**Who needs it and why**
- A shipyard that refits minehunters for one navy needs a wire-guided underwater vehicle for mine disposal.
- It swims to a contact, shows it to the operator, sets down a store beside it and comes home, so no diver goes near.
- This order is for training and acceptance: each vehicle comes with an inert store.

**What it must do**
- Work down to 300 m and up to 1,500 m from the ship.
- Reach 5 knots loaded, turn on the spot and hold its height over the bottom.
- Run for one hour on a charge: a dash out, a slow search, a return.
- Find a contact in murky water, and give a live picture from straight ahead to straight down.
- Carry and release a store of 130 kg, 330 mm across and 945 mm long (fixed by the navy).
- Come up by itself within a day if power or link is lost.

**Ship and sea**
- Loaded, at most 3.4 m long, 1.35 m wide and 1.4 m high, to suit the deck cradle.
- At most 900 kg loaded. The lifting point must hold six times that without breaking.
- Recharged on deck from the ship's 32 V set, without opening the vehicle.
- Trimmed by the crew for sea water of 1,005 to 1,030 kg/m³.

**Business**
- 12 vehicles a year.
- Works cost below €250,000 each, without the ship's console.
- The maker is a medium-sized engineering works with machining, welding, sheet metal, plastics, printing and finishing. It has regular suppliers for castings, forgings, mouldings, electronics and very large machining.

The designer's answer:

**What the depth and the crane ask**

At 300 m the sea presses with 1,025 × 9.81 × 300 = 3.0 MPa. On the crane the lifting point must hold 900 kg × 9.81 × 6 = 53 kN. The vehicle must also weigh what it displaces, so saving mass in one place only calls for ballast in another.

**One dry hull, parted in the middle**

The battery and most electronics share one round hull, 530 mm across. Several small housings would each need end covers, seals and connectors.

A hull that opens only at the front would have fittings 1.75 m from the opening. I part it at mid-length instead, so that every connector's nut inside lies within 560 mm of an open end. The halves meet in a spigot with two O-rings, and a steel band with keys holds them together. At depth the sea presses the joint shut.

The shells are 12.7 mm 6061 plate. Hoop stress is 3.0 × 265 / 12.7 = 63 MPa, against about 115 MPa at which this alloy yields beside a weld. Half the thickness would give 126 MPa and fail. Seven ring frames stiffen the shell, and six of them carry the battery rails. At their 290 mm pitch it would buckle between them only near 30 MPa, so yielding governs. A machined forging would avoid the long seams, but at twelve a year rolled plate serves the cost aim better.

**A battery that is also the ballast**

Four 8 V, 200 Ah lead-acid blocks give 32 V and 6.4 kWh. Lithium would be far lighter, but lead would then have to replace the missing weight, at a higher price. The blocks lie low. Foam in the dorsal fairing lifts from above, and more in the wings and tail adds to it.

Twenty 1 kg lead discs on four studs under the hull set the trim, and there is room for 32. A disc weighs 0.9 kg in water, so the crew can take off 18 kg or add 11. About 0.75 m³ of displacement needs 15 kg off at 1,005 kg/m³ and 4 kg on at 1,030.

**Moving and turning without rudders**

One stern propeller with rudders can't turn a vehicle that stands still, and it would threaten the guide line. Two side pods, 910 mm apart, steer by unequal thrust.

At 5 knots, with an estimated drag area of 0.16 m², drag is ½ × 1,025 × 2.57² × 0.16 = 540 N. The two 260 mm bronze propellers should give about 340 N each even at 6 knots, an estimate still to be tested. Each motor drives directly at 16 N m and 1,200 rpm, or 2 kW. Gathering way takes an estimated 21 N m, against a 30 N m peak.

The sea also pushes each 22 mm shaft inward with 380 mm² × 3.0 MPa = 1.15 kN. With thrust that makes 1.5 kN, which a pair of 7205 angular contact bearings takes easily.

Two vertical thrusters of 3 N m stand in ducts through the wings. A dry case there would need a full-depth shaft seal in a hub only 84 mm across. I fill the case with oil and let a spring-loaded piston keep it 0.4 to 1.1 bar above the sea, so the seal sees only that difference.

**Seeing the contact**

A sonar in the flooded nose finds the contact. A colour and a low-light camera sit side by side in a chin housing behind an acrylic dome. They tilt 45 degrees either way from a middle position, which covers ahead to straight down. The cradle is balanced, so its drive works only against friction and wires. The motor gives 0.01 × 5 × 0.9 × 100 × 0.4 = 1.8 N m through planetary and worm stages, for a rating of 1.5, and the worm holds without power.

**Holding and letting go**

The store hangs on a bronze hook whose seat is an arc about its pivot, so the load can't open it. In water the store weighs 130 − 80 = 50 kg, or 490 N, and the four squeezed rubber buffers that steady it add an estimated 300 N. With friction of 0.3 at the 56 mm seat, opening takes 790 × 0.3 × 0.056 = 13 N m, and the worm actuator gives 20. In air it would take about 26 N m, so release on deck isn't a working case. There a pin locks the hook.

**A weight that sets the height**

A second, equal latch carries a steel guide weight of 16 kg in water. While it hangs, the vehicle is 10 kg heavy and sinks. Once it lies on the bottom, the vehicle is 6 kg light and rides at the height of its rope. Holding height by thrusters alone would spend battery throughout the search.

Dropping the weight is also the way home. The controller releases it when link or supply fails. On deck or under the crane that would drop some 18 kg of steel at the crew's feet, so the controller opens this latch only while the depth sensor, which the reserve battery also feeds, reads over 2 m. The crew zeroes that sensor on deck before each launch. As 2 m is only 0.5% of its 40 bar range, it must be a temperature-compensated one that keeps its zero within 1 m from cold sea to warm deck, which is to be tested. A vehicle that fails higher up sinks past 2 m while its weight hangs. If the weight already lies on the bottom there, or the controller or that sensor is dead too, a link above the rope corrodes through in about a day.

**The guide line**

A drum on the ship would drag the whole line through the water. The vehicle carries 2,000 m of optical fibre instead, in a bobbin in its tail, and leaves it lying still. The fibre leaves through a lined tube of 52 mm bend radius and a fairlead on the upright fin, above the propellers.

**Making twelve a year**

- **Hull:** shells are rolled, the cone is spun, and rings are milled from plate. Seal seats are bored after welding by an outside shop, because welding would distort finished ones.
- **Floats and fairing:** polyethylene, rotomoulded and filled with foam. This needs 3 degrees of draft on the cores. Hand laminating would cost labour on every piece.
- **Upright fin, wing covers and belly fairing:** laser-cut and bent aluminium. The four plain fins are milled from plate, as their edges are rounded.
- **Propellers:** investment cast, since milling twisted blades from solid wastes metal and time.
- **Bought:** motors, drivers, battery, sonar, cameras, connectors, seals, bearings and latch actuators.

**Cables, assembly and service**

Each main feed has its own connector at the hull joint, and the other cables that cross it share one more. Wet cables to thrusters and lamps run inside the wings or in the gap between them and the hull, and a conduit along the spine serves the fin.

The halves are welded, bored and wired open, and the battery trays slide in on rails. Three studs draw the joint shut, a vacuum proves the seals, and the band goes on. Pods, wings, nose, fairing, lifting saddle, tail and latches follow.

Charging uses an outside socket, with air blown in through one hull coupling and out through another to clear hydrogen. Plain plugs would have to come out and leave two open holes in the hull. The couplings close themselves when the hoses come off, and screwed caps keep the sea out. Parting the hull means first removing the saddle, the fairing, the wing covers and the pods. That is a workshop job, and I accept it because charging doesn't need it.

**Check against the brief**

The model that follows still has a corroding link that lasts about a day. Until a shorter-lived one is found, that holds up the vehicle's release.

- **Size:** met, at 3.05 × 1.21 × 1.27 m against 3.4 × 1.35 × 1.4 m.
- **Mass:** met, at 760 kg loaded against 900 kg.
- **Depth:** to be tested under pressure; the shell's working stress is 63 MPa. The spun cone's wide end bears nearly as much, and its softer 5052 can yield beside a weld at about 65 MPa. Its margin must be worked out first, and a thicker wall or stronger alloy chosen if it is too thin.
- **Distance:** the 2,000 m of fibre leaves 500 m over on the way out. It doesn't cover the way back as well, which is made at the surface by radio. Both are to be tested. The slow search must also fit into those 500 m; its length is still to be asked of the buyer, and may call for a longer fibre pack.
- **Speed, turning and height keeping:** to be tested; drag and thrust are estimates.
- **One hour:** to be tested. It rests on an average of about 3 kW. Lead-acid gives only part of its 6.4 kWh that fast, so full power won't last the hour.
- **Finding and picture:** the tilt range is met; murky water is to be tested.
- **Store:** 130 kg and its size, 330 mm across and 945 mm long, are met; release under water is to be tested. Afterwards the vehicle is 40 kg light even with the guide weight hanging, so it surfaces and returns there.
- **Coming up alone:** not met with a dead controller or depth sensor, or with the weight on the bottom and the vehicle less than 2 m down, as a link that lasts about a day can overrun the day allowed. A shorter-lived one must be chosen by test in the coldest and freshest water, and renewed more often. In the warmest and saltiest it must still hold the weight until the vehicle is back on deck. The rest is to be tested. With the store aboard there are only 6 kg of lift, so six litres of leakage defeat it.
- **Lifting:** to be proof-loaded. The 25.4 mm bail sees at most 0.7 kN m at 53 kN and breaks at about 1.4. The welds, saddle, posts and hull joint must be worked out at the same load before that.
- **Charging at 32 V:** open until a charger is specified; the hull stays shut, as the air passes through self-closing couplings. The battery's 16 cells need 16 × 2.4 = 38.4 V to fill, which the ship's set doesn't give. A step-up charger, which isn't in the model yet, must therefore come with each vehicle and stand between the set and the socket. It must give 38.4 V and at most 25 A, and cut out at 39.5 V, below the 40 V that the converter in the hull can take.
- **Trim range:** met by calculation; each vehicle is trimmed in a tank.
- **Volume:** no process here needs more than twelve sets a year.
- **Cost:** not costed; parts and labour must be added up against the €250,000 before release. Plate hull, lead-acid battery and moulded floats serve it.

One more weak spot is the compass. The battery cables disturb it by an estimated 6 microtesla at full power, so headings are best taken at slow speed. For the dash this stays open: the controller must correct the heading for the current, or the compass must move.

design.py (build123d, millimetres) builds the pieces and their assembly, and ends with product, the parts list, where each made piece names the folder of its shop programs. Its other words: bodies: what moves as one, the first standing still; joins: how the copies of a body hold; joints: a tree, each at 0 in the pose drawn; springs: their two ends; cables: drawn only; order: each copy with the way it comes from, and how far; show: about six seconds of the product at work; stands: false if it is held, hung or bolted down; carries: the load of its use; yearly: how many are made in a year; spec: the ratings, loads, sizes and flows of such a product; drives: what moves each axis; tools: tool points with their payload; balances: it walks, flies, swims or balances; tolerances: datums, sizes and fits that matter, by piece. Part 1 of 5:

FILE: design.py
"""Wire-guided mine disposal vehicle with an inert dummy payload. X runs aft from the nose, Y to starboard, Z up."""

import functools
from math import cos, radians, sin, sqrt, tan

from build123d import *


# ---------------------------------------------------------------- sizes
# Stations are measured aft from the nose, heights from the hull's axis, and bearings from the top toward port.
PORT, STARBOARD = 0, 1
SIDES = (-1, 1)

# Pressure hull
HULL_R = 265
HULL_WALL, CONE_WALL, FRAME_T = 12.7, 12.7, 9.53
HULL_IN = HULL_R - HULL_WALL
WELD_PLAY = 1  # on the radius, between a rolled or spun shell and what is welded into it
LEAD_IN = 30  # degrees, where an O-ring enters its bore
HULL_FRONT, HULL_JOINT, CONE_START, CONE_END = 296, 1530, 2250, 2635
CONE_END_R, CONE_SEAM = 177, 40  # the cone is butt welded to the aft ring's hub so far ahead of the tail, and dressed flush
CONE_ARC = ((CONE_END - CONE_START) ** 2 + (HULL_R - CONE_END_R) ** 2) / (2 * (HULL_R - CONE_END_R))
RING_BORE_R, RING_WIDTH, RING_TAIL, SPIGOT_RING_WIDTH = 218, 40, 8, 31
FRONT_BORE_R, FRONT_RING_WIDTH = 244, 65  # the bulkhead bears in line with the shell, and far from its seam
CLOCK_PIN, CLOCK_PIN_R, CLOCK_PIN_SEAT = (8, 40), 248, 14  # it finds its hole as the first O-ring enters
SPIGOT_R, SPIGOT_LENGTH = 235, 34
SPIGOT_PLAY, POD_PLAY, HULL_PLAY = 0.05, 0.15, 0.25  # on the radius: in a turned seat, in one near a weld, and at the hull's joint
HULL_CORD, HULL_GROOVE, HULL_SEALS, FRONT_SEAL_Z, HULL_LEAD = 7, (8.6, 5.7), (-23.3, -9.3), 13, 2.5
FORE_SHELL_X, AFT_SHELL_X = HULL_FRONT + FRONT_RING_WIDTH, HULL_JOINT + SPIGOT_RING_WIDTH
FORE_SHELL_LENGTH, AFT_SHELL_LENGTH = HULL_JOINT - RING_WIDTH - FORE_SHELL_X, CONE_START - AFT_SHELL_X
FRAME_PITCH, FRAME_GAP, FRAME_BORE_R, FLOOR_Z = 290, 105, 215, -178
FORE_FRAMES = [HULL_JOINT - FRAME_GAP - 10 - k * FRAME_PITCH for k in range(4)]
AFT_FRAMES = [HULL_JOINT + FRAME_GAP - 10 + k * FRAME_PITCH for k in range(3)]
CABLE_WAY_Y, LIMBER_R, FRAME_TOP_Z = 80, 18, 224
FRAME_LANDS, FRAME_LAND = 6, 12  # they are filed until the frame goes into its shell's bore, and centre it there
BULKHEAD_R, BULKHEAD_FLANGE, BULKHEAD_SPIGOT, BULKHEAD_SCREW_R = 258.4, 25, 24, 252
BULKHEAD_FRONT, BULKHEAD_BACK = HULL_FRONT - BULKHEAD_FLANGE, HULL_FRONT + BULKHEAD_SPIGOT
AFT_RING_WIDTH, AFT_BORE_R, AFT_LEAD, AFT_COVER_R, AFT_COVER, AFT_SCREW_R = 32, 100, 1.6, 135, 16, 122
AFT_WEB, AFT_HUB_SLOPE, AFT_HUB_BLEND = 8, 30, 35
RING_FLAT = (330, 60, 50, 1.5)  # the round flat behind the nose band: station, bearing, diameter, depth
BOSS_RISE, PORT_BOSS_D, PORT_BOSS_LENGTH, BLIND_BOSS_D, BLIND_BOSS_LENGTH = 4, 38, 18, 25, 38
BOSS_THREAD = 25
BOSS_R = HULL_R + BOSS_RISE
STEM_LENGTH, PLUG_HEIGHT, PLUG_COLLAR = 32, 36, (30, 3)  # a screwed plug's collar covers its bonded washer
ELBOW, MOTOR_ELBOW, POWER_ELBOW = (20, 28, 15, 45), (24, 34, 22, 46), (24, 38, 29, 55)  # an elbow's thread, body, arm and reach
STEM_PLAY = 0.5  # of a wired fitting in its plain bore

# Bands
BAND_WIDTH, BAND_T, BAND_R, BAND_SPLIT, BAND_LUG, BAND_BOLT_X = 110, 3.04, HULL_R + 0.1, 3.2, 26, 30
BAND_DRAW = 0.5  # each spacer is so much shorter than its gap, so that the bolts pull the band tight on the hull
KEY_X, KEY_WIDTH, KEY_DEPTH, KEY_CORNER, KEY_ARC = 16, 9.525, 6.35, 1, 168
KEY_GROOVE_X, KEY_GROOVE = 16.6, (11.5, 6.6)  # a key has 0.4 of play to the flank that holds and 1.6 to the other
DRAW_X, DRAW_LUG, DRAW_T, DRAW_RISE, DRAW_POST_Z = 75, (50, 36), 12.7, 20, 320  # three M10 studs pull the joint shut, by these lugs and the lifting posts
NOSE_BAND_X, NOSE_BAND_WIDTH, NOSE_BAND_T, NOSE_BAND_SPLIT, NOSE_BAND_LUG = 290, 26, 1.21, 1.5, 16

# Nose, beacon and chin camera
NOSE_R, NOSE_WALL, NOSE_RIM, NOSE_DRAFT, NOSE_SCREW_X = 263.8, 5.4, 294, 1.5, 283
CHIN_LEAN, CHIN_FLAT, CHIN_OPENING = 27, 237, (92, 44.2)  # half width and height of the opening, seen from ahead
BEACON_X, BEACON_R, BEACON_BASE, BEACON_RING, BEACON_SCREW_R, BONDED_SEAL = 400, 55, 8, 6, 49.5, 2
CAN_R, CAN_BORE_R, CAN_DEPTH, CAN_FLOOR, CAN_FLANGE_R, CAN_FLANGE = 90, 82, 52, 12, 110, 10
DOME_R, DOME_FLANGE_R, DOME_FLANGE, DOME_RING, DOME_SCREW_R, DOME_SEAL_R = 90, 96, 6, 12, 102.5, 88
BACKING_T, DOME_GROOVE, BEACON_STEM, BEACON_SEAL_R, BEACON_GROOVE = 6.35, (4, 2.4), 18, 40, (3.2, 1.9)
CAN_PORT_X, TILT_Z, TILT_REST, TILT_SWING = 50, 12, 45 - CHIN_LEAN, 45
CRADLE, CAMERA_Y, CAMERA_D, CAMERA_LENGTH = (36, 70, 24), 12.5, 22, 52
TILT_CHEEK_IN, TILT_CHEEK_OUT, TILT_WIDTH, TILT_BASE, TILT_EAR_X, TILT_STOP_R = 36, 44, 60, 6, 20, 20.5
TILT_SEAT_D = 12.99  # 13 N7
SONAR_Z, SONAR_SIZE, SONAR_EAR_Y = 65, (140, 180, 130), 105
BULKHEAD_PORTS = {"sonar": (-165, 65), "depth": (165, 65), "camera": (0, -45)}  # y, z

# Dorsal fairing and lifting point
FAIRING_FRONT, FAIRING_END, FAIRING_TOP, FAIRING_HALF, FAIRING_FOOT = 800, 2030, 424, 130, 215
FAIRING_LEAN, FAIRING_SHOULDER, FAIRING_RUN, SKIN = 7, 85, 290, 5
MOULD_EDGE, FOAM_INSET = 6, SKIN + 0.25  # the foam shrinks from the skin as it cures
CORE_DRAFT = 3  # degrees, on what a moulding shrinks onto
PILOT_D, FAIRING_PILOT = 3.4, 18  # for a tapping screw; in the fairing its floor lies 5 or more under the tip
SLEEVE_D, SLEEVE_WALL, SLEEVE_HOLE = 15.875, 2, 16  # the through bolts bear on these, not on the foam
CORNERS = {0: MOULD_EDGE, SKIN: 1.7, FOAM_INSET: 2.5}  # radii of the skin's outside, its inside and the foam
FAIRING_SCREWS, FAIRING_SEAT_R = (1356, 1700), sqrt(BOSS_R ** 2 + (BLIND_BOSS_D / 2 + 2.5) ** 2)
LIFT_X, LIFT_SPAN, POST_WIDTH, POST_T, LIFT_SCREW_Y = 1537, 170, 76.2, 25.4, 26
WELL, MAST_X, MAST_WELL, MAST_PLATE = (210, 88, 12), 1062, (155, 46, 22), (215, 54, 7.94)
MAST_SCREW_X, MAST_FITTING_X, MAST_STEM = 97, 58, 16
SADDLE_LENGTH, SADDLE_T, SADDLE_FLAT, SADDLE_BEND = 236, 6.35, 102, 9.5
SADDLE_EAR, SADDLE_DROOP, SADDLE_SCREW = (40, 36), 32, 21.5  # an ear's width and length; its screw lies where it touches the fairing
BAIL_D, BAIL_FOOT, BAIL_BEND_R, BAIL_LEAN = 25.4, 25, 38, 38
BAIL_SIDE = (LIFT_SPAN / 2 - BAIL_BEND_R) / sin(radians(BAIL_LEAN))

# Spine conduit and tail
CONDUIT_X, CONDUIT_D, CONDUIT_WALL, CONDUIT_ARC, CONDUIT_TURN, CONDUIT_RUN = 2125, 25.4, 2, 930, 18, 128
CONDUIT_Z = HULL_R + CONDUIT_D / 2
CLEAT_X, CLEAT_WIDTH, CLEAT_T, CLEAT_BEARING, CLEAT_SLOPE = 2160, 60, 3.04, 12, 55
TAIL_R, TAIL_SLOPE, TAIL_LENGTH, TAIL_WALL, TAIL_CORNER, TAIL_SCREW_X = 175, 7, 360, 4.76, 20, 17
STERN = CONE_END + TAIL_LENGTH
FIN_STEP, FIN_T, FIN_TIP_R, FIN_EDGE = 72, 9.53, 400, 4
FIN_ROOT, FIN_TIP, FIN_EYE, FIN_EYE_D = (15, 340), (145, 390), (322, 356), 34  # from the tail's front
TOP_FIN_X, TOP_FIN_CHORD, TOP_FIN_HEIGHT, TOP_FIN_NOSE_R, TOP_FIN_TAPER, TOP_FIN_T = 6, 345, 265, 42, 6.4, 2.28
TOP_FIN_VENT = (10, 25)  # in the leading edge: diameter, and depth under the cap
FIN_CAP_T, TRANSPONDER_X, FAIRLEAD_Z, FIBRE_X, AIR_VENT_X = 4.76, 150, 60, 2790, 50
GUIDE_D, GUIDE_WALL, GUIDE_BEND_R, GUIDE_PROUD, GUIDE_SOCKET, CLINCH_HOLE = 12.7, 2, 52, 8, (13.2, 10, 4), 6.4  # socket: bore, depth, funnel
BOBBIN_R, BOBBIN_BORE_R, BOBBIN_LENGTH, BOBBIN_FLANGE_R, BOBBIN_SCREW_R, PACK_LENGTH = 75, 69, 146, 100, 90, 130
BOBBIN_FLANGE, LID_FIBRE_Y, TAIL_FOAM = 10, 50, 295

# Wings and vertical thrusters
WING_Z, WING_HALF, WING_ROOT_Y, WING_FRONT, FLOAT_END, WING_END = -115, 72, 267, 838, 1420, 2050
WING_ARCS, WING_EDGE = ((230, 50), (486, 40)), 68
DUCT_X, DUCT_Y, DUCT_R, DUCT_WALL, DUCT_FLANGE_T = 1250, 400, 101.6, 6.35, 6.35
DUCT_IN = DUCT_R - DUCT_WALL
FLOAT_SCREW_X, FLOAT_SCREW_Y, SLOT_X, SLOT_Y, SLOT = 137, 320, 1000, 329, (84, 22)
FLOAT_VENTS, COVER_KEYS = ((1160, 285), (1387, 285)), [(x, y) for x in (1565, 2025) for y in (290, 335)]  # station and offset of the small screws in the wings
WING_FOAM = 35  # a layer under each cover
LAMP_X, LAMP_Z, LAMP_SIZE, LAMP_BAY, LAMP_STUD = 884, -150, (60, 84, 54), (922, 370, -118), 35
PAD_T, FLOAT_PAD_WIDTH, PAD_END_Y = 19.05, 50.8, 345
FLOAT_PAD_Z = WING_Z - WING_HALF - DUCT_FLANGE_T
HUB_R, HUB_TOP, ARM_Z, ARM_HEIGHT, ARM_WIDTH, ARM_ANGLES = 42, 74, 49, 14, 10, (90, 210, 330)
LIFT_BORE_R, LIFT_SPIGOT_Z, LIFT_STACK, LIFT_FLOOR, LIFT_BOTTOM, LIFT_GLAND_Z = 35, 22, (-20, 14), -30, -47, -24
LIFT_LAND_R, LIFT_LAND_Z = 36, 32  # the bore is wider at the screw holes, so that the O-ring passes them free
PISTON_BORE_R, PISTON_BORE_END, PISTON_Z, PISTON_LENGTH, PISTON_FLOOR, PISTON_GLAND = 11, 62, 42, 14, 3, 2.15
SPRING_WIRE, SPRING_D, SPRING_COILS, SPRING_FREE, SPRING_POCKET_D, SPRING_SEAT = 1.3, 14, 7, 42, 14.5, 68
PISTON_STEM_D, PISTON_THREAD, SEAT_WASHER, DRAIN = 7.5, (4, 8), (8.4, 16, 1.6), (3, 52.5, 11)  # a drain's diameter, height outside and slope
SHIM_T, END_PLAY, PLUG_HOLE_D, MOTOR_CABLE = 1, 0.1, 25, 10
LIFT_SHOULDER, LIFT_HUB, LIFT_PROP_R, LIFT_PITCH, LIFT_PIN_Z = -49, (-83, -51), 92.5, 100, -54
LIFT_HUB_R, LIFT_BLEND, LIFT_HUB_BORE, PIN_SLOT = 20, 2.5, 10, (28, 3.3, 4.8)
LIFT_BLADE = ((16, 9, 12), (35, 15, 9), (55, 22, 6), (75, 27, 4), (94, 27, 2.8))  # radius, half width, thickness

# Pods and main thrusters; Z runs aft from the tube's end
POD_Y, POD_R, POD_WALL, POD_X, POD_TUBE, POD_NOSE, POD_NOSE_EDGE = 455, 101.6, 9.525, 2012, 490, 100, 30
POD_SEAT_R, POD_SPIGOT, POD_SCREW_Z, POD_SEAL_Z, POD_CORD, POD_GROOVE = 93, 40, 12, 29, 5, (6.6, 4)
POD_LAND_R, POD_LAND, POD_THREAD = 94.6, 16.5, 15  # the bore is wider at the screw holes, so that the O-ring passes them free
POD_SCREW_ANGLES, POD_NOSE_BORE_R, POD_NOSE_FLOOR, POD_PORT_X = (60, 180, 300), 70, 20, 1725
POD_NOSE_ROOM = (88, 6)  # the nose is hollowed to this radius, from so far beyond its shoulder
SPARS, SPAR_WIDTH, SPAR_Y, SPAR_ROOT_Y, SPAR_SCREWS = (1640, 1900), 88.9, 306, 269, (28, 22)
DOWEL_Y, PILLAR_Y, PILLAR, COVER_T, COVER_EDGE_Y, COVER_FLANGE_Y, COVER_RIB = -20, 16, 50, 3.04, 379, 351, 26
HOUSING_PARALLEL, HOUSING_LENGTH, HOUSING_END_R = 28, 178, 50
STATOR_R, STACK, WINDING, ROTOR_R = 70, (-20, 50), 14, 40
THRUST_Z, LIP_Z, CHAMBER_R, FRONT_BEARING_Z = 70, 118, 26, -60
SHIELD_R, SHIELD_T, SHIELD_END, SHIELD_SCREW_R, LEAD_HOLE_R, ENCODER_R = 88, 12, -68, 80, 56, 18
RETAINER_R, RETAINER_T, RETAINER_SCREW_R, OIL_PLUG = 39, 6, 33, (69, 133)
PLUG_PITCH, PLUG_RING = 1, (8.2, 11.4, 1)  # DIN 908 M8 x 1 on a DIN 7603 ring
GLAND_T, SPIDER_T, SPIDER_SCREW_R, SPIDER_ARM = 6, 19.05, 38, 8
GLAND_END, GLAND_CUP_R, SEAT_Z, SEAT_T, SEAL_HEAD = 142, 21, 148, 8, 25
SPIDER_Z, SPIDER_COUNTERBORE = HOUSING_LENGTH + GLAND_T, (11, 7)
SHROUD_R, SHROUD_IN, SHROUD_Z, SHROUD_LENGTH = 152, 133, 176, 115
MAIN_HUB, MAIN_HUB_R, MAIN_PROP_R, MAIN_PITCH, MAIN_BLEND, SHAFT_END = (206, 262), 30, 130, 260, 2, 288  # pitched for top speed
SEAL_SHAFT_R, TAPER = 11, 1 / 16  # the propeller sits on the marine taper of SAE J755
MAIN_BLADE = ((24, 10, 13), (50, 21, 9), (78, 32, 6.5), (105, 41, 5), (132, 45, 3.6))  # radius, half width, thickness
ROTOR_KEY, PROP_KEY, LATCH_KEY = (10, 8, 50, 5), (6, 6, 40, 3.5), (5, 5, 16, 3)  # DIN 6885 width, height, length, seat

# Battery and electronics
BLOCK, BLOCK_GAP, TERMINAL, TERMINAL_AT = (331, 243, 240), 9, 18, (120, 80)  # a block at the top of its tolerance
RAIL, RAIL_LENGTH, RAIL_Y, RAIL_SCREW_Y, SLOT_Z, RAIL_SLOT = 28.575, 640, 122, 142, -166, (11, 7)
TRAY_T, TRAY_HALF, TRAY_LENGTH, TRAY_SCREW, TRAY_BEND = 6.35, 132, 719, (45, -194), 9.5
TRAY_LIP, TRAY_CORNER = 58, 13  # the lip passes the spigot ring's bore with 4 to spare
TIE_RODS = [26 + k * (BLOCK[0] + BLOCK_GAP) for k in range(3)]
BAR, TIE_ROD_LENGTH = (710, 38.1, 9.525), 280
BLOCK_Z = SLOT_Z + TRAY_T
SHELF_Z, SHELF_T, SHELF_HALF, SHELF_LENGTH, SHELF_SIDE, SHELF_EAR = -80, 4.76, 150, 352, 75, 32
SHELF_SCREWS = [(s * 169, z) for s in SIDES for z in (-54, -18)]
EAR, EAR_T = 12, 3
UNITS = {  # centre x, y on the shelf; length, width, height
    "Fibre multiplexer": ((407, 80), (100, 80, 30)), "Converter": ((525, -80), (56, 100, 36)), "Reserve battery": ((525, 15), (56, 76, 34)),
    "Radio": ((525, 90), (56, 60, 25)), "Main fuse": ((620, -105), (66, 50, 36)), "Contactor": ((620, -25), (66, 66, 60)),
    "Bus bar": ((620, 80), (66, 110, 30))}
DRIVER, LIFT_DRIVERS = (90, 70, 36), [(s * 60, 70) for s in SIDES]
COMPASS, COMPASS_Z = (40, 40, 20), 55  # on the aft bulkhead, away from the power cables
GAS_UNIT, JOINT_PLUG, JOINT_PLUG_AT = (60, 28, 40), (112, 60, 60), (41, 168)  # under the frames' crowns; y and height of the plug's middle
FEED_PLUG, FEED_BEARING, FEED_R = (44, 44, 90), 78, 190  # a main feed parts beside the joint, on each side
JOINT_WAYS = {"link": (80, 150), "return": (80, 178), "charge": (54, 178), "leak": (54, 150), "compass": (36, 185), "fibre": (20, 185), "spine": (0, 185)}
BOARD_AT, BOARD, BOARD_HOLES, BOARD_RISE = (407, -72), (140, 110, 1.6), (64, 49), 10
BOARD_PLUGS = {  # places on the controller board
    "supply": (62, 28), "payload latch": (62, 6), "guide latch": (62, -16), "tilt": (40, -47), "lamps": (42, 47), "coil": (24, 47),
    "key": (6, 47), "beacon": (-12, 47), "link": (-34, 47), "bus": (-62, 22), "depth": (-62, 0), "compass": (-62, -22), "leak": (-34, -47),
    "feeds": (12, -47), "reserve": (-10, -47)}

# Trim. In water of 1.025 it floats level, and 6 kg light when the guide weight lies on the bottom; a disc weighs 0.9 kg there.
BOW_TRIM, BOW_TRIMS = (126, 110, 56), [(s * 140, -70) for s in SIDES]
TRIM_STACKS, TRIM_BEARING = {1070: 6, 1825: 4}, 156  # stations, and the discs on each side's stud, which has room for eight
TRIM_DISC, TRIM_STUD, TRIM_STUD_SEAT = (11, 100, 11.5), 130, 22

# Latches, guide rope and payload
CHEEK_T, CHEEK_Y, CHEEK_TOP, CHEEK_HALF, CHEEK_DEPTH, ACTUATOR_SCREW = 9.53, 10, 32, 50, 56, (38, 10)
LATCH_Z = -sqrt(HULL_R ** 2 - CHEEK_Y ** 2) - CHEEK_TOP
PAYLOAD_X, GUIDE_X, LATCH_SWING = 1415, 810, 45
LATCH_SHAFT_R, BUSH_R, HOOK_T, HOOK_HUB, HOOK_SEAT, HOOK_R, ACTUATOR_R, ACTUATOR_LENGTH = 8, 10, 15, 18, 56, 70, 28, 95
HANGER_D, HANGER_LENGTH, LUG_Y, LUG_T = 16, 65, 22.8, 9.53
HANGER_Z = LATCH_Z - HOOK_SEAT + HANGER_D / 2
PAYLOAD_R, PAYLOAD_LENGTH, PAYLOAD_WALL, PAYLOAD_END, PAYLOAD_EDGE, FILL_MOUTH_R = 165, 945, 4.76, 100, 90, 20
CONCRETE = 1.6  # g/cm3
PAYLOAD_Z = round(LATCH_Z - HOOK_R - 4 - PAYLOAD_R)
AXIS_Z, RISE = PAYLOAD_R - PAYLOAD_Z, 350
STEADIES, STEADY_T, STEADY_ANGLE, BUFFER = (1170, 1700), 12.7, 30, (25, 20, 1.5)  # buffer: diameter, height, squeeze
PROW_X, PROW_END, PROW_HALF, PROW_T, PROW_LEAN, PROW_DEPTH, PROW_CORNER = 668, 915, 150, 3.04, 17, 200, 30
WEIGHT_R, WEIGHT_LENGTH, WEIGHT_STUB, WEIGHT_WELL = 53, 280, (28, 18), 44  # the release link hangs in the well
DECK_PIN, BALL_ROOM = (16, 212), (20, 44)  # the cross holes for the pin's balls: diameter, distance from the middle
LOCK_PIN, LOCK_PIN_AT = (8, 48), (23, -27)
SHACKLE = (8, 28, 16, 32)  # its wire and pin; inside it, its bow, its jaw and its length
RELEASE_LINK = (12, 18, 28, 3)  # its body, its length, its eyes and their wire
SNUBBER = (16, 17, 3.125, 28)  # cord, pitch, turns, and start from the weight's middle; it keeps the snatch of a free fall to about 550 N
SHACKLE_Z = LATCH_Z - HOOK_SEAT - sqrt(SHACKLE[1] ** 2 - HOOK_T ** 2) / 2
LINK_Z = SHACKLE_Z + SHACKLE[1] / 2 - SHACKLE[3] - (RELEASE_LINK[2] - RELEASE_LINK[3]) / 2
WEIGHT_Z = LINK_Z - RELEASE_LINK[1] - RELEASE_LINK[2] - (RELEASE_LINK[2] - RELEASE_LINK[3] - DECK_PIN[0]) / 2

# Openings in the hull: station, bearing
WING_PORT = 128
PORTS = {"beacon": (BEACON_X, 0), "vent": (600, -38), "key": (590, 95), "mast": (MAST_X, 0), "guide latch": (985, 158),
         "payload latch": (1260, -158), "port lamp": (1010, WING_PORT), "starboard lamp": (1010, -WING_PORT),
         "port lift": (1170, WING_PORT), "starboard lift": (1170, -WING_PORT), "port main": (POD_PORT_X, WING_PORT),
         "starboard main": (POD_PORT_X, -WING_PORT), "charge": (2040, 28), "spine": (2050, 0), "relief": (990, 35), "purge": (2165, 37)}
TAPPED_PORTS = ("beacon", "vent", "purge", "relief")  # each is sealed by a bonded washer
POWER_PORTS, MOTOR_PORTS = ("port main", "starboard main"), ("port lift", "starboard lift")
WIRED_PORTS = [name for name in PORTS if name not in TAPPED_PORTS + POWER_PORTS + MOTOR_PORTS]  # pushed through a plain bore, and drawn tight by a nut inside
ANODES = [(x, s * 160) for x in (470, 2080) for s in SIDES]
TRIM_STATIONS = [(x, s * TRIM_BEARING) for x in TRIM_STACKS for s in SIDES]
LINE_POINTS = [(740, 58), (1340, 86)]  # they take the eye bolts of steadying lines
BLIND_BOSSES = sorted([*((x, 0) for x in FAIRING_SCREWS), *((CLEAT_X, s * CLEAT_BEARING) for s in SIDES), *ANODES, *TRIM_STATIONS, *LINE_POINTS])

# Threads: pitch, tap drill, clearance hole
THREADS = {3: (0.5, 2.5, 3.4), 4: (0.7, 3.3, 4.5), 5: (0.8, 4.2, 5.5), 6: (1, 5, 6.6), 8: (1.25, 6.8, 9), 10: (1.5, 8.5, 11),
           12: (1.75, 10.2, 13.5), 16: (2, 14, 17.5), 20: (1.5, 18.5, 22)}
EDGE_BREAK = 0.3  # on the cut edges that a hand meets
PIN_GRIP = 0.02  # a dowel's hole is reamed so much under its size
SINK, SINK_SET = 2.24, 0.2  # ISO 10642 head over its thread, and how far the head lies under the surface


# ---------------------------------------------------------------- sketches, holes and places
def outline(points, plane=Plane.XZ):
    """A closed sketch through corners; a third figure rounds that corner, or chamfers it if negative."""
    with BuildSketch(plane) as sketch:
        Polygon(*[p[:2] for p in points], align=None)
        for u, v, *edge in points:
            if edge:
                corner = sketch.vertices().sort_by_distance((u, v, 0))[0]
                fillet(corner, edge[0]) if edge[0] > 0 else chamfer(corner, -edge[0])
    return sketch.sketch


def walk(start, heading, moves, inset=0, shift=0):
    """The straights and arcs of a line, as two or three points each. A move is a length, or an angle and a radius less the inset."""
    at, parts = Vector(start), []
    for move in moves:
        way = Vector(1, 0).rotate(Axis.Z, heading)
        left = way.rotate(Axis.Z, 90)
        if isinstance(move, tuple):
            centre = at + left * (move[1] + inset) * (1 if move[0] > 0 else -1)
            parts.append([centre + (at + left * shift - centre).rotate(Axis.Z, move[0] * k) for k in (0, 0.5, 1)])
            at, heading = centre + (at - centre).rotate(Axis.Z, move[0]), heading + move[0]
        else:
            parts.append([at + left * shift, at + left * shift + way * move])
            at += way * move
    return parts


def draw(parts):
    for points in ([(p.X, p.Y) for p in part] for part in parts):
        ThreePointArc(*points) if len(points) == 3 else Line(*points)


def folded(start, heading, moves, t, plane):
    """The section of a bent sheet, from its middle line; bends are given by their inside radius."""
    left, right = (walk(start, heading, moves, t / 2, s * t / 2) for s in SIDES)
    with BuildSketch(plane) as sketch:
        with BuildLine():
            draw([*left, *right, (left[0][0], right[0][0]), (left[-1][-1], right[-1][-1])])
        make_face()
    return sketch.sketch


def groove(r, z, width, depth):
    """The four corners of a groove in a cylinder, toward +Z."""
    return [(r, z - width / 2), (r - depth, z - width / 2), (r - depth, z + width / 2), (r, z + width / 2)]


def ramp(rise):
    """The length of an O-ring's lead-in."""
    return rise / tan(radians(LEAD_IN))


def turned(points):
    with BuildPart() as part:
        revolve(outline(points), Axis.Z)
    return part.part


def sleeve(bore_r, r, z0, z1):
    return turned([(bore_r, z0), (r, z0), (r, z1), (bore_r, z1)])


def face_groove(r, width, depth):
    return sleeve(r - width / 2, r + width / 2, -depth, 0)


def through(d, depth):
    return sleeve(0, d / 2, -depth, 0.5)


def drilled(d, depth):
    return turned([(0, 0.5), (d / 2, 0.5), (d / 2, -depth), (0, -depth - d / 2 * tan(radians(31)))])


def clearance(thread, depth):
    return through(THREADS[thread][2], depth)


def drilled_depth(thread, depth):
    return depth + round(2.5 * THREADS[thread][0] + 0.3)


def tapped(thread, depth):
    """A blind thread with its tap drill's run-out and point."""
    r, core, end = thread / 2, THREADS[thread][1] / 2, drilled_depth(thread, depth)
    return turned([(0, 0.5), (r, 0.5), (r, -depth), (core, -depth), (core, -end), (0, -end - core * tan(radians(31)))])


def sunk(thread, depth):
    """A clearance hole with its countersink."""
    r, rim = THREADS[thread][2] / 2, SINK * thread / 2 + SINK_SET
    return turned([(0, 0.5), (rim + 0.5, 0.5), (r, r - rim), (r, -depth), (0, -depth)])


def cut(tool, places):
    with Locations(*places):
        add(tool, mode=Mode.SUBTRACT)


def sharp_edges(part):
    faces = part.faces()
    normals = [[face.normal_at(edge @ 0.5) for face in faces if edge in face.edges()] for edge in part.edges()]
    return [edge for edge, pair in zip(part.edges(), normals) if len(pair) == 2 and pair[0].dot(pair[1]) < 0.95]


def deburred(blank, t):
    """A sheet piece with its cut edges broken; its corners, and the bolt holes that heads cover, stay as they are cut."""
    bolt_hole = lambda edge: edge.is_closed and any(abs(2 * edge.radius - hole) < 0.01 for *_, hole in THREADS.values())
    with BuildPart() as part:
        add(blank)
        chamfer([edge for edge in sharp_edges(part.part) if abs(edge.length - t) > 0.01 and not bolt_hole(edge)], EDGE_BREAK)
    return part.part


FLIP = Rot(180, 0, 0)


def circle_of(count, r, z, start=0, flip=False):
    return [Rot(0, 0, start + 360 * k / count) * Pos(r, 0, z) * (FLIP if flip else Location()) for k in range(count)]


def spokes(angles, r, z, lean=0):
    """Places on a round piece whose Z points away from its axis."""
    return [Rot(0, 0, a) * Pos(r, 0, z) * Rot(0, 90 - lean, 0) for a in angles]


def radial(x, bearing, r):
    return Pos(x, 0, 0) * Rot(bearing, 0, 0) * Pos(0, 0, r)


def aft(x, y=0, z=0):
    return Pos(x, y, z) * Rot(0, 90, 0)


def fore(x, y=0, z=0):
    return Pos(x, y, z) * Rot(0, -90, 0)


def within(frames, places):
    return [frame * place for frame in frames for place in places]


def lifted(places, z):
    return [place * Pos(0, 0, z) for place in places]


def point(place, x=0, y=0, z=0):
    return (place * Pos(x, y, z)).position


def hull_y(z):
    return sqrt(HULL_R ** 2 - z ** 2)


def cone_r(ahead, inset=0):
    """The radius of the hull's cone so far ahead of the tail, and so far under its skin."""
    return HULL_R - CONE_ARC + sqrt((CONE_ARC - inset) ** 2 - (CONE_END - CONE_START - ahead) ** 2)


def tail_r(x):
    return TAIL_R - x * tan(radians(TAIL_SLOPE))


# Frames of the sub-assemblies
OUTBOARD = [Rot(0, 0, 180), Location()]
PODS = [Location(Plane((POD_X, s * POD_Y, WING_Z), (0, s, 0), (1, 0, 0))) for s in SIDES]
DUCTS = [Pos(DUCT_X, s * DUCT_Y, WING_Z) * turn for s, turn in zip(SIDES, OUTBOARD)]
SPAR_FRAMES = [Pos(x, s * SPAR_Y, WING_Z) * turn for s, turn in zip(SIDES, OUTBOARD) for x in SPARS]
POD_FRONT = Pos(0, 0, -POD_TUBE) * FLIP
CHIN = Pos(NOSE_R, 0, 0) * Rot(0, 180 + CHIN_LEAN, 0) * Pos(0, 0, CHIN_FLAT)
TILT = CHIN * Pos(0, 0, TILT_Z)
LOOK = TILT * Rot(0, TILT_REST, 0)
BEACON = radial(BEACON_X, 0, BOSS_R + BONDED_SEAL)
TOP_FIN = Pos(CONE_END + TOP_FIN_X, 0, tail_r(TOP_FIN_X)) * Rot(0, TAIL_SLOPE, 0)
LATCHES = [Pos(PAYLOAD_X, 0, LATCH_Z), Pos(GUIDE_X, 0, LATCH_Z) * Rot(0, 0, 180)]
TRAYS = [Pos(FORE_FRAMES[0] + FRAME_T / 2, 0, 0) * Rot(0, 0, 180), Pos(AFT_FRAMES[0] - FRAME_T / 2, 0, 0)]
SHELF = Pos(BULKHEAD_BACK, 0, SHELF_Z)
ALONG_Y = Rot(-90, 0, 0)

# Hole patterns, each in the frame of the piece that it is named for
BULKHEAD_BOLTS = circle_of(12, BULKHEAD_SCREW_R, 0, 15, True)
NOSE_BOLTS = (60, 150, 240, 330)
AFT_BOLTS = circle_of(8, AFT_SCREW_R, 0, 22.5)
TAIL_BOLTS = spokes([FIN_STEP * k for k in range(5)], tail_r(TAIL_SCREW_X), TAIL_SCREW_X, TAIL_SLOPE)
BOBBIN_BOLTS = circle_of(4, BOBBIN_SCREW_R, 0, 45)
LID_BOLTS = spokes((0, 120, 240), BOBBIN_R, 7 - BOBBIN_LENGTH)
POD_BOLTS = spokes(POD_SCREW_ANGLES, POD_R, -POD_SCREW_Z)
POD_PORT = spokes([180], POD_R, POD_PORT_X - POD_X)
SHIELD_BOLTS = circle_of(6, SHIELD_SCREW_R, -POD_SPIGOT, 30, True)
RETAINER_BOLTS = circle_of(4, RETAINER_SCREW_R, THRUST_Z, 45, True)
SPIDER_BOLTS = circle_of(4, SPIDER_SCREW_R, HOUSING_LENGTH, 45)
ENCODER_BOLTS = circle_of(2, ENCODER_R, SHIELD_END, 90, True)
LEAD_HOLE = [Pos(LEAD_HOLE_R, 0, -POD_SPIGOT - SHIELD_T) * FLIP]
OIL_PORT = spokes([0], *OIL_PLUG)
SPAR_BOLTS = [Pos(i * SPAR_SCREWS[0], j * SPAR_SCREWS[1], 0) for i in SIDES for j in SIDES]
ARM_BOLTS = spokes(ARM_ANGLES, DUCT_R, ARM_Z)
CASE_BOLTS = spokes((30, 150, 270), HUB_R, ARM_Z - ARM_HEIGHT / 2 - 6.5)
LIFT_GLAND, LIFT_FILLER = spokes([270], HUB_R - 1.5, LIFT_GLAND_Z), spokes([90], HUB_R - 1.5, (LIFT_FLOOR + LIFT_STACK[0]) / 2)
FLOAT_BOLTS = [Pos(s * FLOAT_SCREW_X, FLOAT_SCREW_Y - DUCT_Y, 0) for s in SIDES]
LIFT_BOLTS = [Pos(i * LIFT_SPAN / 2, j * LIFT_SCREW_Y, 0) for i in SIDES for j in SIDES]
DOME_BOLTS, CHIN_BOLTS = circle_of(4, DOME_SCREW_R, 0), circle_of(4, DOME_SCREW_R, 0, 45)
BEACON_BOLTS = circle_of(4, BEACON_SCREW_R, 0, 45)
TILT_FEET = [Pos(s * 24.5, 0, 0) for s in SIDES]
TILT_CHEEKS = [turn * ALONG_Y * Pos(0, 0, TILT_CHEEK_OUT) for turn in OUTBOARD]
TILT_EARS = [Pos(s * TILT_EAR_X, 0, 0) for s in SIDES]
TILT_STOPS = [Rot(0, TILT_REST, 0) * Pos(0, 0, -TILT_STOP_R) * cheek for cheek in TILT_CHEEKS]
CRADLE_GRUBS = [Pos(CRADLE[0] / 2, s * CAMERA_Y, 0) * Rot(0, 90, 0) for s in SIDES]
CRADLE_AXLES = [turn * ALONG_Y * Pos(0, 0, CRADLE[1] / 2) for turn in OUTBOARD]
AXLE_GRUBS = [Pos(0, s * (CRADLE[1] / 2 - 5), CRADLE[2] / 2) for s in SIDES]
SONAR_BOLTS = [(i * SONAR_EAR_Y, SONAR_Z + j * 45) for i in SIDES for j in SIDES]
BOW_TRIM_BOLTS = [Pos(s * 40, 0, 0) for s in SIDES]
BOARD_BOLTS = [Pos(i * BOARD_HOLES[0], j * BOARD_HOLES[1], 0) for i in SIDES for j in SIDES]
LOCK_HOLE = Pos(LOCK_PIN_AT[0], 0, LOCK_PIN_AT[1]) * ALONG_Y
CLOCK_HOLE = Pos(-CLOCK_PIN_R, 0, 0)
ACTUATOR_BOLTS = [Pos(s * ACTUATOR_SCREW[0], 0, ACTUATOR_SCREW[1]) * ALONG_Y for s in SIDES]
RAIL_BOLTS = [Pos(k * FRAME_PITCH, RAIL_SCREW_Y - RAIL_Y, RAIL) for k in (-1, 0, 1)]
STEADY_LANDS = [Pos(0, 0, PAYLOAD_Z) * radial(0, s * STEADY_ANGLE, PAYLOAD_R + BUFFER[1] - BUFFER[2]) * FLIP for s in SIDES]


def ears(length):
    return [Pos(s * (length + EAR) / 2, 0, 0) for s in SIDES]


def shell_openings(x0, length):
    """The places of the through and the blind bosses in the shell that starts at x0."""
    return [[radial(x - x0, bearing, HULL_R) for x, bearing in sorted(bosses) if x0 < x < x0 + length] for bosses in (PORTS.values(), BLIND_BOSSES)]


def on_bulkhead(points, front):
    """Places on a face of the front bulkhead, in its own frame, from y and height."""
    return [Pos(-z, y, -BULKHEAD_FLANGE) * FLIP if front else Pos(-z, y, BULKHEAD_SPIGOT) for y, z in points]


SHELF_TAPS = [Pos(at[0] - BULKHEAD_BACK, at[1], 0) * ear for at, size in UNITS.values() for ear in ears(size[0])]
BOARD_FRAME = Pos(BOARD_AT[0] - BULKHEAD_BACK, BOARD_AT[1], 0)
COMPASS_SEAT = Pos(-COMPASS_Z, 0, -AFT_COVER) * Rot(180, 0, 90)


# ---------------------------------------------------------------- pressure hull
def shell(x0, length):
    with BuildPart() as part:
        with BuildSketch(Plane.YZ):
            Circle(HULL_R)
            Circle(HULL_IN, mode=Mode.SUBTRACT)
        extrude(amount=length)
        for d, places in zip((PORT_BOSS_D, BLIND_BOSS_D), shell_openings(x0, length)):
            cut(through(d, HULL_WALL + 2), places)
    return part.part


def make_forward_shell():
    return shell(FORE_SHELL_X, FORE_SHELL_LENGTH)


def make_aft_shell():
    return shell(AFT_SHELL_X, AFT_SHELL_LENGTH)


def make_hull_cone():
    with BuildPart() as part:
        with BuildSketch(Plane.XZ):
            with BuildLine():
                outside, inside = [TangentArc((HULL_R - inset, CONE_END - CONE_START), (cone_r(CONE_SEAM, inset), CONE_SEAM), tangent=(0, -1)) for inset in (0, CONE_WALL)]
                Line(outside @ 0, inside @ 0)
                Line(outside @ 1, inside @ 1)
            make_face()
        revolve(axis=Axis.Z)
    return part.part


FRAME_RAIL_TAPS = [Pos(0, s * RAIL_SCREW_Y, FLOOR_Z) for s in SIDES]
FRAME_TRAY_TAPS = [aft(FRAME_T / 2, s * TRAY_SCREW[0], TRAY_SCREW[1]) for s in SIDES]
CROWN_FORE, CROWN_AFT = (face * Rot(0, 0, 90) for face in (fore(-FRAME_T / 2, 0, FRAME_TOP_Z), aft(FRAME_T / 2, 0, FRAME_TOP_Z)))
FEED_SEATS = [Rot(-s * FEED_BEARING, 0, 0) * CROWN_AFT for s in SIDES]
FRAME_UNIT_TAPS = within([CROWN_AFT, *FEED_SEATS], ears(GAS_UNIT[0]))


def make_ring_frame():
    with BuildPart() as part:
        with BuildSketch(Plane.YZ) as plate:
            Circle(HULL_IN - WELD_PLAY)
            with PolarLocations(0, FRAME_LANDS):
                Rectangle(HULL_IN - 0.2, FRAME_LAND, align=(Align.MIN, Align.CENTER))
            with BuildSketch(mode=Mode.SUBTRACT):
                Circle(FRAME_BORE_R)
                with Locations((0, FLOOR_Z)):
                    Rectangle(2 * HULL_R, HULL_R, align=(Align.CENTER, Align.MAX), mode=Mode.SUBTRACT)
                    RectangleRounded(2 * (RAIL_Y + RAIL + 5), 70, 4, align=(Align.CENTER, Align.MIN))
                with Locations([(s * CABLE_WAY_Y, FLOOR_Z - 5) for s in SIDES]):
                    SlotOverall(54, 26, rotation=90)
                with Locations((0, -HULL_IN)):
                    Circle(LIMBER_R)  # lets the bilge run to the leak probe
        extrude(amount=FRAME_T / 2, both=True)
        cut(tapped(5, 13), FRAME_RAIL_TAPS)
        cut(through(6, FRAME_T + 1), FRAME_TRAY_TAPS)
        cut(through(4, FRAME_T + 1), FRAME_UNIT_TAPS)
    return part.part


FRONT_FLAT = spokes([180 + RING_FLAT[1]], HULL_R, RING_FLAT[0] - HULL_FRONT)


def make_front_ring():
    tail, end = HULL_IN - WELD_PLAY, FRONT_RING_WIDTH + RING_TAIL
    with BuildPart() as part:
        revolve(outline([(FRONT_BORE_R, ramp(HULL_LEAD)), (FRONT_BORE_R + HULL_LEAD, 0), (HULL_R, 0), (HULL_R, FRONT_RING_WIDTH), (tail, FRONT_RING_WIDTH),
                         (tail, end, -1), (FRONT_BORE_R, end)]), Axis.Z)
        cut(tapped(6, 17), BULKHEAD_BOLTS)
        cut(through(*RING_FLAT[2:]), FRONT_FLAT)
    return part.part


CLOCK_HOLE_SIZE = (CLOCK_PIN[0] + 0.5, CLOCK_PIN[1] - CLOCK_PIN_SEAT + 2)


def make_socket_ring():
    tail, end = HULL_IN - WELD_PLAY, -RING_WIDTH - RING_TAIL
    with BuildPart() as part:
        revolve(outline([(SPIGOT_R, end), (tail, end, -1), (tail, -RING_WIDTH), (HULL_R, -RING_WIDTH), *groove(HULL_R, -KEY_GROOVE_X, *KEY_GROOVE), (HULL_R, 0),
                         (SPIGOT_R + HULL_LEAD, 0), (SPIGOT_R, -ramp(HULL_LEAD))]), Axis.Z)
        cut(drilled(*CLOCK_HOLE_SIZE), [CLOCK_HOLE])
    return part.part


def hull_seal(r, z):
    return groove(r, z, HULL_GROOVE[0], HULL_GROOVE[1] - HULL_PLAY)


def make_spigot_ring():
    r, tail, end = SPIGOT_R - HULL_PLAY, HULL_IN - WELD_PLAY, SPIGOT_RING_WIDTH + RING_TAIL
    seals = [corner for z in HULL_SEALS for corner in hull_seal(r, z)]
    with BuildPart() as part:
        revolve(outline([(RING_BORE_R, -SPIGOT_LENGTH), (r, -SPIGOT_LENGTH, -1), *seals, (r, 0), (HULL_R, 0), *groove(HULL_R, KEY_GROOVE_X, *KEY_GROOVE),
                         (HULL_R, SPIGOT_RING_WIDTH), (tail, SPIGOT_RING_WIDTH), (tail, end, -1), (RING_BORE_R, end)]), Axis.Z)
        cut(drilled(CLOCK_PIN[0] - PIN_GRIP, CLOCK_PIN_SEAT + 1), [CLOCK_HOLE * FLIP])
    return part.part


NOSE_TAPS = spokes(NOSE_BOLTS, BULKHEAD_R, NOSE_SCREW_X - HULL_FRONT)


def make_front_bulkhead():
    r = FRONT_BORE_R - HULL_PLAY
    with BuildPart() as part:
        revolve(outline([(0, -BULKHEAD_FLANGE), (BULKHEAD_R, -BULKHEAD_FLANGE, -1), (BULKHEAD_R, 0), (r, 0), *hull_seal(r, FRONT_SEAL_Z), (r, BULKHEAD_SPIGOT, -1),
                         (0, BULKHEAD_SPIGOT)]), Axis.Z)
        cut(clearance(6, BULKHEAD_FLANGE + 1), lifted(BULKHEAD_BOLTS, BULKHEAD_FLANGE))
        cut(through(20, BULKHEAD_FLANGE + BULKHEAD_SPIGOT + 1), on_bulkhead(BULKHEAD_PORTS.values(), True))
        cut(tapped(6, 12), on_bulkhead(SONAR_BOLTS, True))
        cut(tapped(6, 13), on_bulkhead(SHELF_SCREWS, False))
        cut(tapped(10, BOSS_THREAD), within(on_bulkhead(BOW_TRIMS, True), BOW_TRIM_BOLTS))
        cut(tapped(4, 9), within(on_bulkhead(LIFT_DRIVERS, False), ears(DRIVER[0])))
        cut(tapped(4, 10), NOSE_TAPS)
    return part.part


TAIL_TAPS = lifted(TAIL_BOLTS, -TAIL_WALL - 0.3)


def make_aft_ring():
    """Its hub takes the bending of the flat end, and leaves the cone and its seam, which is welded through from both sides, in plain compression."""
    wall = TAIL_WALL / cos(radians(TAIL_SLOPE)) + 0.3
    outer, inner = cone_r(CONE_SEAM), cone_r(CONE_SEAM, CONE_WALL)
    foot = inner - (CONE_SEAM - AFT_WEB) * tan(radians(AFT_HUB_SLOPE))
    with BuildPart() as part:
        revolve(outline([(AFT_BORE_R, -AFT_WEB), (foot, -AFT_WEB, AFT_HUB_BLEND), (inner, -CONE_SEAM), (outer, -CONE_SEAM), (CONE_END_R, 0), (tail_r(0) - wall, 0),
                         (tail_r(AFT_RING_WIDTH) - wall, AFT_RING_WIDTH, -1), (AFT_BORE_R + AFT_LEAD, AFT_RING_WIDTH), (AFT_BORE_R, AFT_RING_WIDTH - ramp(AFT_LEAD))]), Axis.Z)
        cut(tapped(6, 16), lifted(AFT_BOLTS, AFT_RING_WIDTH))
        cut(tapped(6, 13), TAIL_TAPS)
    return part.part


def make_aft_bulkhead():
    r = AFT_BORE_R - POD_PLAY
    with BuildPart() as part:
        revolve(outline([(10, -AFT_COVER), (r, -AFT_COVER, -1), *groove(r, -AFT_COVER / 2, POD_GROOVE[0], POD_GROOVE[1] - POD_PLAY), (r, 0),
                         (AFT_COVER_R, 0), (AFT_COVER_R, AFT_COVER, -1), (10, AFT_COVER)]), Axis.Z)
        cut(clearance(6, AFT_COVER + 1), lifted(AFT_BOLTS, AFT_COVER))
        cut(tapped(4, 9), within([COMPASS_SEAT], ears(COMPASS[0])))
    return part.part


def boss_outline(d, length, bore_r):
    r = d / 2 - 0.1
    return outline([(bore_r, BOSS_RISE - length), (r, BOSS_RISE - length, -0.5), (r, 0), (d / 2 + 3, 0), (d / 2 + 3, BOSS_RISE, -0.5), (bore_r, BOSS_RISE)])


def bored_boss(bore):
    with BuildPart() as part:
        revolve(boss_outline(PORT_BOSS_D, PORT_BOSS_LENGTH, bore / 2), Axis.Z)
    return part.part


def make_port_boss():
    return bored_boss(20)


def make_connector_boss():
    return bored_boss(ELBOW[0] + STEM_PLAY)


def make_power_boss():
    return bored_boss(POWER_ELBOW[0] + STEM_PLAY)


def make_blind_boss():
    with BuildPart() as part:
        revolve(boss_outline(BLIND_BOSS_D, BLIND_BOSS_LENGTH, 0), Axis.Z)
        cut(tapped(10, BOSS_THREAD), [Pos(0, 0, BOSS_RISE)])
    return part.part


DRAW_HOLE = aft(DRAW_T / 2, 0, DRAW_RISE)


def make_draw_lug():
    half, height = DRAW_LUG[0] / 2, DRAW_LUG[1]
    with BuildPart() as part:
        with BuildSketch(Plane.YZ):
            add(outline([(-half, -5), (half, -5), (half - 10, height, 10), (10 - half, height, 10)], Plane.XY))
            with Locations((0, -HULL_R)):
                Circle(HULL_R + 0.05, mode=Mode.SUBTRACT)
        extrude(amount=DRAW_T / 2, both=True)
        cut(clearance(10, DRAW_T + 1), [DRAW_HOLE])
    return part.part

def band_line(t, split, lug, turn):
    """Start, heading and moves of a band that runs from a lug at its top round to another."""
    bend, flat = (split - 90, round(1.3 * t, 1)), round(1.6 * t, 1)
    seat = Vector(0, BAND_R + t / 2).rotate(Axis.Z, split)
    tip = walk(seat, split, [flat, (90 - split, bend[1]), lug], t / 2)[-1][-1]
    return tip, -90, [lug, bend, flat, (turn - 2 * split, BAND_R), flat, bend, lug]


def lug_bolts(t, split, lug, spots):
    """Where the bolts bear on the lug at the top of a band."""
    tip = band_line(t, split, lug, 180)[0]
    return [Pos(x, tip.X - t / 2, tip.Y - 0.42 * lug) * Rot(90, 0, 0) for x in spots]


BAND_BOLTS = within([Location(), Rot(0, 180, 0)], lug_bolts(BAND_T, BAND_SPLIT, BAND_LUG, (-BAND_BOLT_X, BAND_BOLT_X)))
LUG_GAP = 2 * (abs(BAND_BOLTS[0].position.Y) - BAND_T)
NOSE_BAND_BOLT = lug_bolts(NOSE_BAND_T, NOSE_BAND_SPLIT, NOSE_BAND_LUG, [0])


def band_blank():
    with BuildPart() as part:
        extrude(folded(*band_line(BAND_T, BAND_SPLIT, BAND_LUG, 180), BAND_T, Plane.YZ), BAND_WIDTH / 2, both=True)
        cut(clearance(8, BAND_T + 1), BAND_BOLTS)
    return part.part


def make_band_half():
    return deburred(band_blank(), BAND_T)


def make_band_key():
    with BuildPart() as part:
        with BuildSketch(Plane.XZ), Locations((BAND_R - KEY_DEPTH / 2, 0)):
            RectangleRounded(KEY_DEPTH, KEY_WIDTH, KEY_CORNER)
        revolve(axis=Axis.Z, revolution_arc=KEY_ARC)
    return part.part


def nose_band_blank():
    with BuildPart() as part:
        extrude(folded(*band_line(NOSE_BAND_T, NOSE_BAND_SPLIT, NOSE_BAND_LUG, 360), NOSE_BAND_T, Plane.YZ), NOSE_BAND_WIDTH / 2, both=True)
        cut(clearance(5, 12), NOSE_BAND_BOLT)
    return part.part


def make_nose_band():
    return deburred(nose_band_blank(), NOSE_BAND_T)


# ---------------------------------------------------------------- battery trays and shelf
def make_rail():
    low, (deep, high) = SLOT_Z - FLOOR_Z, RAIL_SLOT
    with BuildPart() as part:
        section = outline([(0, 0), (RAIL, 0), (RAIL, RAIL), (0, RAIL), (0, low + high), (deep, low + high), (deep, low), (0, low)], Plane.YZ)
        extrude(section, RAIL_LENGTH / 2, both=True)
        cut(clearance(5, RAIL + 1), RAIL_BOLTS)
    return part.part


def make_tray():
    drop = 33
    with BuildPart() as part:
        lip = folded((TRAY_BEND + 8, SLOT_Z + TRAY_T / 2), 180, [8, (90, TRAY_BEND), drop], TRAY_T, Plane.XZ)
        extrude(lip, TRAY_LIP, both=True)
        fillet(part.edges().filter_by(Axis.X).group_by(Axis.Z)[0], TRAY_CORNER)
        with BuildSketch(Plane.XY.offset(SLOT_Z)):
            with Locations((TRAY_BEND + 7, 0)):
                RectangleRounded(TRAY_LENGTH - TRAY_BEND - 7, 2 * TRAY_HALF, 8, align=(Align.MIN, Align.CENTER))
        extrude(amount=TRAY_T)
        cut(clearance(8, TRAY_T + 1), [Pos(x, 0, BLOCK_Z) for x in TIE_RODS])
        cut(clearance(6, TRAY_T + 1), [fore(-TRAY_T, s * TRAY_SCREW[0], TRAY_SCREW[1]) for s in SIDES])
    return part.part


BAR_HOLES = [Pos(x - TIE_RODS[1], 0, BAR[2]) for x in TIE_RODS]


def make_hold_down_bar():
    with BuildPart() as part:
        Box(*BAR, align=(Align.CENTER, Align.CENTER, Align.MIN))
        cut(clearance(8, BAR[2] + 1), BAR_HOLES)
    return part.part


def make_shelf():
    t, bend, start = SHELF_T, 6, 16
    with BuildPart() as part:
        side, flat = 4, 2 * (SHELF_HALF - t - bend)
        extrude(folded((t / 2 - SHELF_HALF, bend + side), -90, [side, (90, bend), flat, (90, bend), side], t, Plane.YZ.offset(start)), SHELF_LENGTH - start, dir=(1, 0, 0))
        wall = outline([(start, bend + side), (SHELF_LENGTH, bend + side), (SHELF_LENGTH, 26, 5), (60, SHELF_SIDE, 20), (start, SHELF_SIDE)], Plane.XZ.offset(-SHELF_HALF))
        extrude(wall, t, dir=(0, -1, 0))
        ear = folded((start, SHELF_HALF - t / 2), 180, [start - t - bend, (-90, bend), SHELF_EAR - bend], t, Plane.XY.offset(15))
        extrude(ear, SHELF_SIDE - 15, dir=(0, 0, 1))
        mirror(about=Plane.XZ)
        cut(clearance(6, t + 1), [aft(t, y, z - SHELF_Z) for y, z in SHELF_SCREWS])
        cut(through(4, t + 1), SHELF_TAPS)
        cut(through(3, t + 1), within([BOARD_FRAME], BOARD_BOLTS))
    return part.part


def make_controller_board():
    with BuildPart() as part:
        with BuildSketch():
            Rectangle(*BOARD[:2])
            with Locations(*BOARD_BOLTS):
                Circle(1.6, mode=Mode.SUBTRACT)
        extrude(amount=BOARD[2])
    return part.part


# ---------------------------------------------------------------- nose, beacon and chin camera
def nose_r(x, inset=0):
    return (NOSE_R - inset) / cos(radians(NOSE_DRAFT)) + (x - NOSE_R) * tan(radians(NOSE_DRAFT))


def nose_form(inset, rim):
    r = NOSE_R - inset
    with BuildPart() as part:
        with BuildSketch():
            with BuildLine():
                arc = CenterArc((NOSE_R, 0), r, 180, NOSE_DRAFT - 90)
                Polyline(arc @ 1, (rim, nose_r(rim, inset)), (rim, 0), arc @ 0)
            make_face()
        revolve(axis=Axis.X)
        split(bisect_by=Plane(CHIN).offset(-inset), keep=Keep.BOTTOM)
        fillet(part.faces().filter_by(GeomType.PLANE).sort_by(Axis.Z)[0].edges(), 12 - inset)
    return part.part


NOSE_SCREWS = within([aft(0)], spokes(NOSE_BOLTS, nose_r(NOSE_SCREW_X), NOSE_SCREW_X))
NOSE_FLOODS, NOSE_VENT = (within([aft(0)], spokes(angles, NOSE_R, NOSE_R - 4)) for angles in ((-40, 40), [180]))
NOSE_HOLES = [radial(NOSE_R, bearing, 0) * Rot(0, -25, 0) * Pos(0, 0, NOSE_R) for bearing in (-60, 0, 60)]


def make_nose_cap():
    with BuildPart() as part:
        add(nose_form(0, NOSE_RIM))
        add(nose_form(NOSE_WALL, NOSE_RIM + 5), mode=Mode.SUBTRACT)
        with BuildSketch(Plane.YZ), Locations((0, point(CHIN, z=-NOSE_WALL / 2).Z)):
            Ellipse(*CHIN_OPENING)
        extrude(amount=NOSE_RIM, mode=Mode.SUBTRACT)
        cut(clearance(5, NOSE_WALL + 2), within([CHIN], CHIN_BOLTS))
        cut(sunk(4, NOSE_WALL + 2), NOSE_SCREWS)
        cut(through(12, NOSE_WALL + 2), NOSE_FLOODS)  # the cap floods, so that it bears no pressure
        cut(through(4, NOSE_WALL + 2), NOSE_VENT)
        cut(through(8, NOSE_WALL + 2), NOSE_HOLES)
    return part.part


def make_backing_ring():
    with BuildPart() as part:
        add(sleeve(CAN_R + 1, CAN_FLANGE_R, -BACKING_T, 0))
        cut(through(5, BACKING_T + 1), CHIN_BOLTS)
    return part.part


def make_camera_can():
    floor = -CAN_DEPTH - CAN_FLOOR
    with BuildPart() as part:
        revolve(outline([(0, floor), (CAN_R, floor, -2), (CAN_R, 0), (CAN_FLANGE_R, 0), (CAN_FLANGE_R, CAN_FLANGE), (CAN_BORE_R, CAN_FLANGE, -0.5),
                         (CAN_BORE_R, -CAN_DEPTH), (0, -CAN_DEPTH)]), Axis.Z)
        cut(face_groove(DOME_SEAL_R, *DOME_GROOVE), [Pos(0, 0, CAN_FLANGE)])
        cut(through(5, CAN_FLANGE + 1), lifted(DOME_BOLTS, CAN_FLANGE))
        cut(clearance(5, CAN_FLANGE + 1), lifted(CHIN_BOLTS, CAN_FLANGE))
        cut(through(20, CAN_FLOOR + 1), [Pos(CAN_PORT_X, 0, -CAN_DEPTH)])
        cut(tapped(4, 7), lifted(TILT_FEET, -CAN_DEPTH))
    return part.part


def clamp_ring(bore_r, seat_r, r, seat, height):
    return outline([(seat_r, 0), (r, 0), (r, height, -1), (bore_r, height, -0.5), (bore_r, seat), (seat_r, seat)])


def make_dome_ring():
    with BuildPart() as part:
        revolve(clamp_ring(DOME_R + 1, DOME_FLANGE_R + 0.5, CAN_FLANGE_R, DOME_FLANGE, DOME_RING), Axis.Z)
        cut(clearance(5, DOME_RING + 1), lifted(DOME_BOLTS + CHIN_BOLTS, DOME_RING))
    return part.part


def make_tilt_frame():
    floor, top = -CAN_DEPTH - TILT_Z, 12
    with BuildPart() as part:
        half = [(TILT_CHEEK_OUT, floor), (TILT_CHEEK_OUT, top), (TILT_CHEEK_IN, top), (TILT_CHEEK_IN, floor + TILT_BASE, 8.5)]
        extrude(outline(half + [(-y, *rest) for y, *rest in reversed(half)], Plane.YZ), TILT_WIDTH / 2, both=True)
        wall = TILT_CHEEK_OUT - TILT_CHEEK_IN
        cut(through(TILT_SEAT_D, 5), TILT_CHEEKS)
        cut(through(10, wall + 1), TILT_CHEEKS)
        cut(through(3, wall + 1), within(TILT_CHEEKS, TILT_EARS))
        cut(through(3 - PIN_GRIP, wall + 1), TILT_STOPS)
        cut(clearance(4, TILT_BASE + 1), lifted(TILT_FEET, floor + TILT_BASE))
    return part.part


def make_camera_cradle():
    with BuildPart() as part:
        Box(*CRADLE)
        cut(through(CAMERA_D + 0.2, CRADLE[2] + 1), [Pos(0, s * CAMERA_Y, CRADLE[2] / 2) for s in SIDES])
        cut(through(6, CRADLE[1] / 2 - CAMERA_Y), CRADLE_AXLES)
        cut(through(4, CRADLE[0] / 2), CRADLE_GRUBS)
        cut(through(3, CRADLE[2] / 2), AXLE_GRUBS)
    return part.part


def make_beacon_base():
    with BuildPart() as part:
        revolve(outline([(4, -BEACON_STEM), (10, -BEACON_STEM, -1), *groove(10, -1.5, 3, 1.2)[:3], (BEACON_R, 0, -1), (BEACON_R, BEACON_BASE), (4, BEACON_BASE)]), Axis.Z)
        cut(face_groove(BEACON_SEAL_R, *BEACON_GROOVE), [Pos(0, 0, BEACON_BASE)])
        cut(through(3, BEACON_BASE + 1), lifted(BEACON_BOLTS, BEACON_BASE))
    return part.part
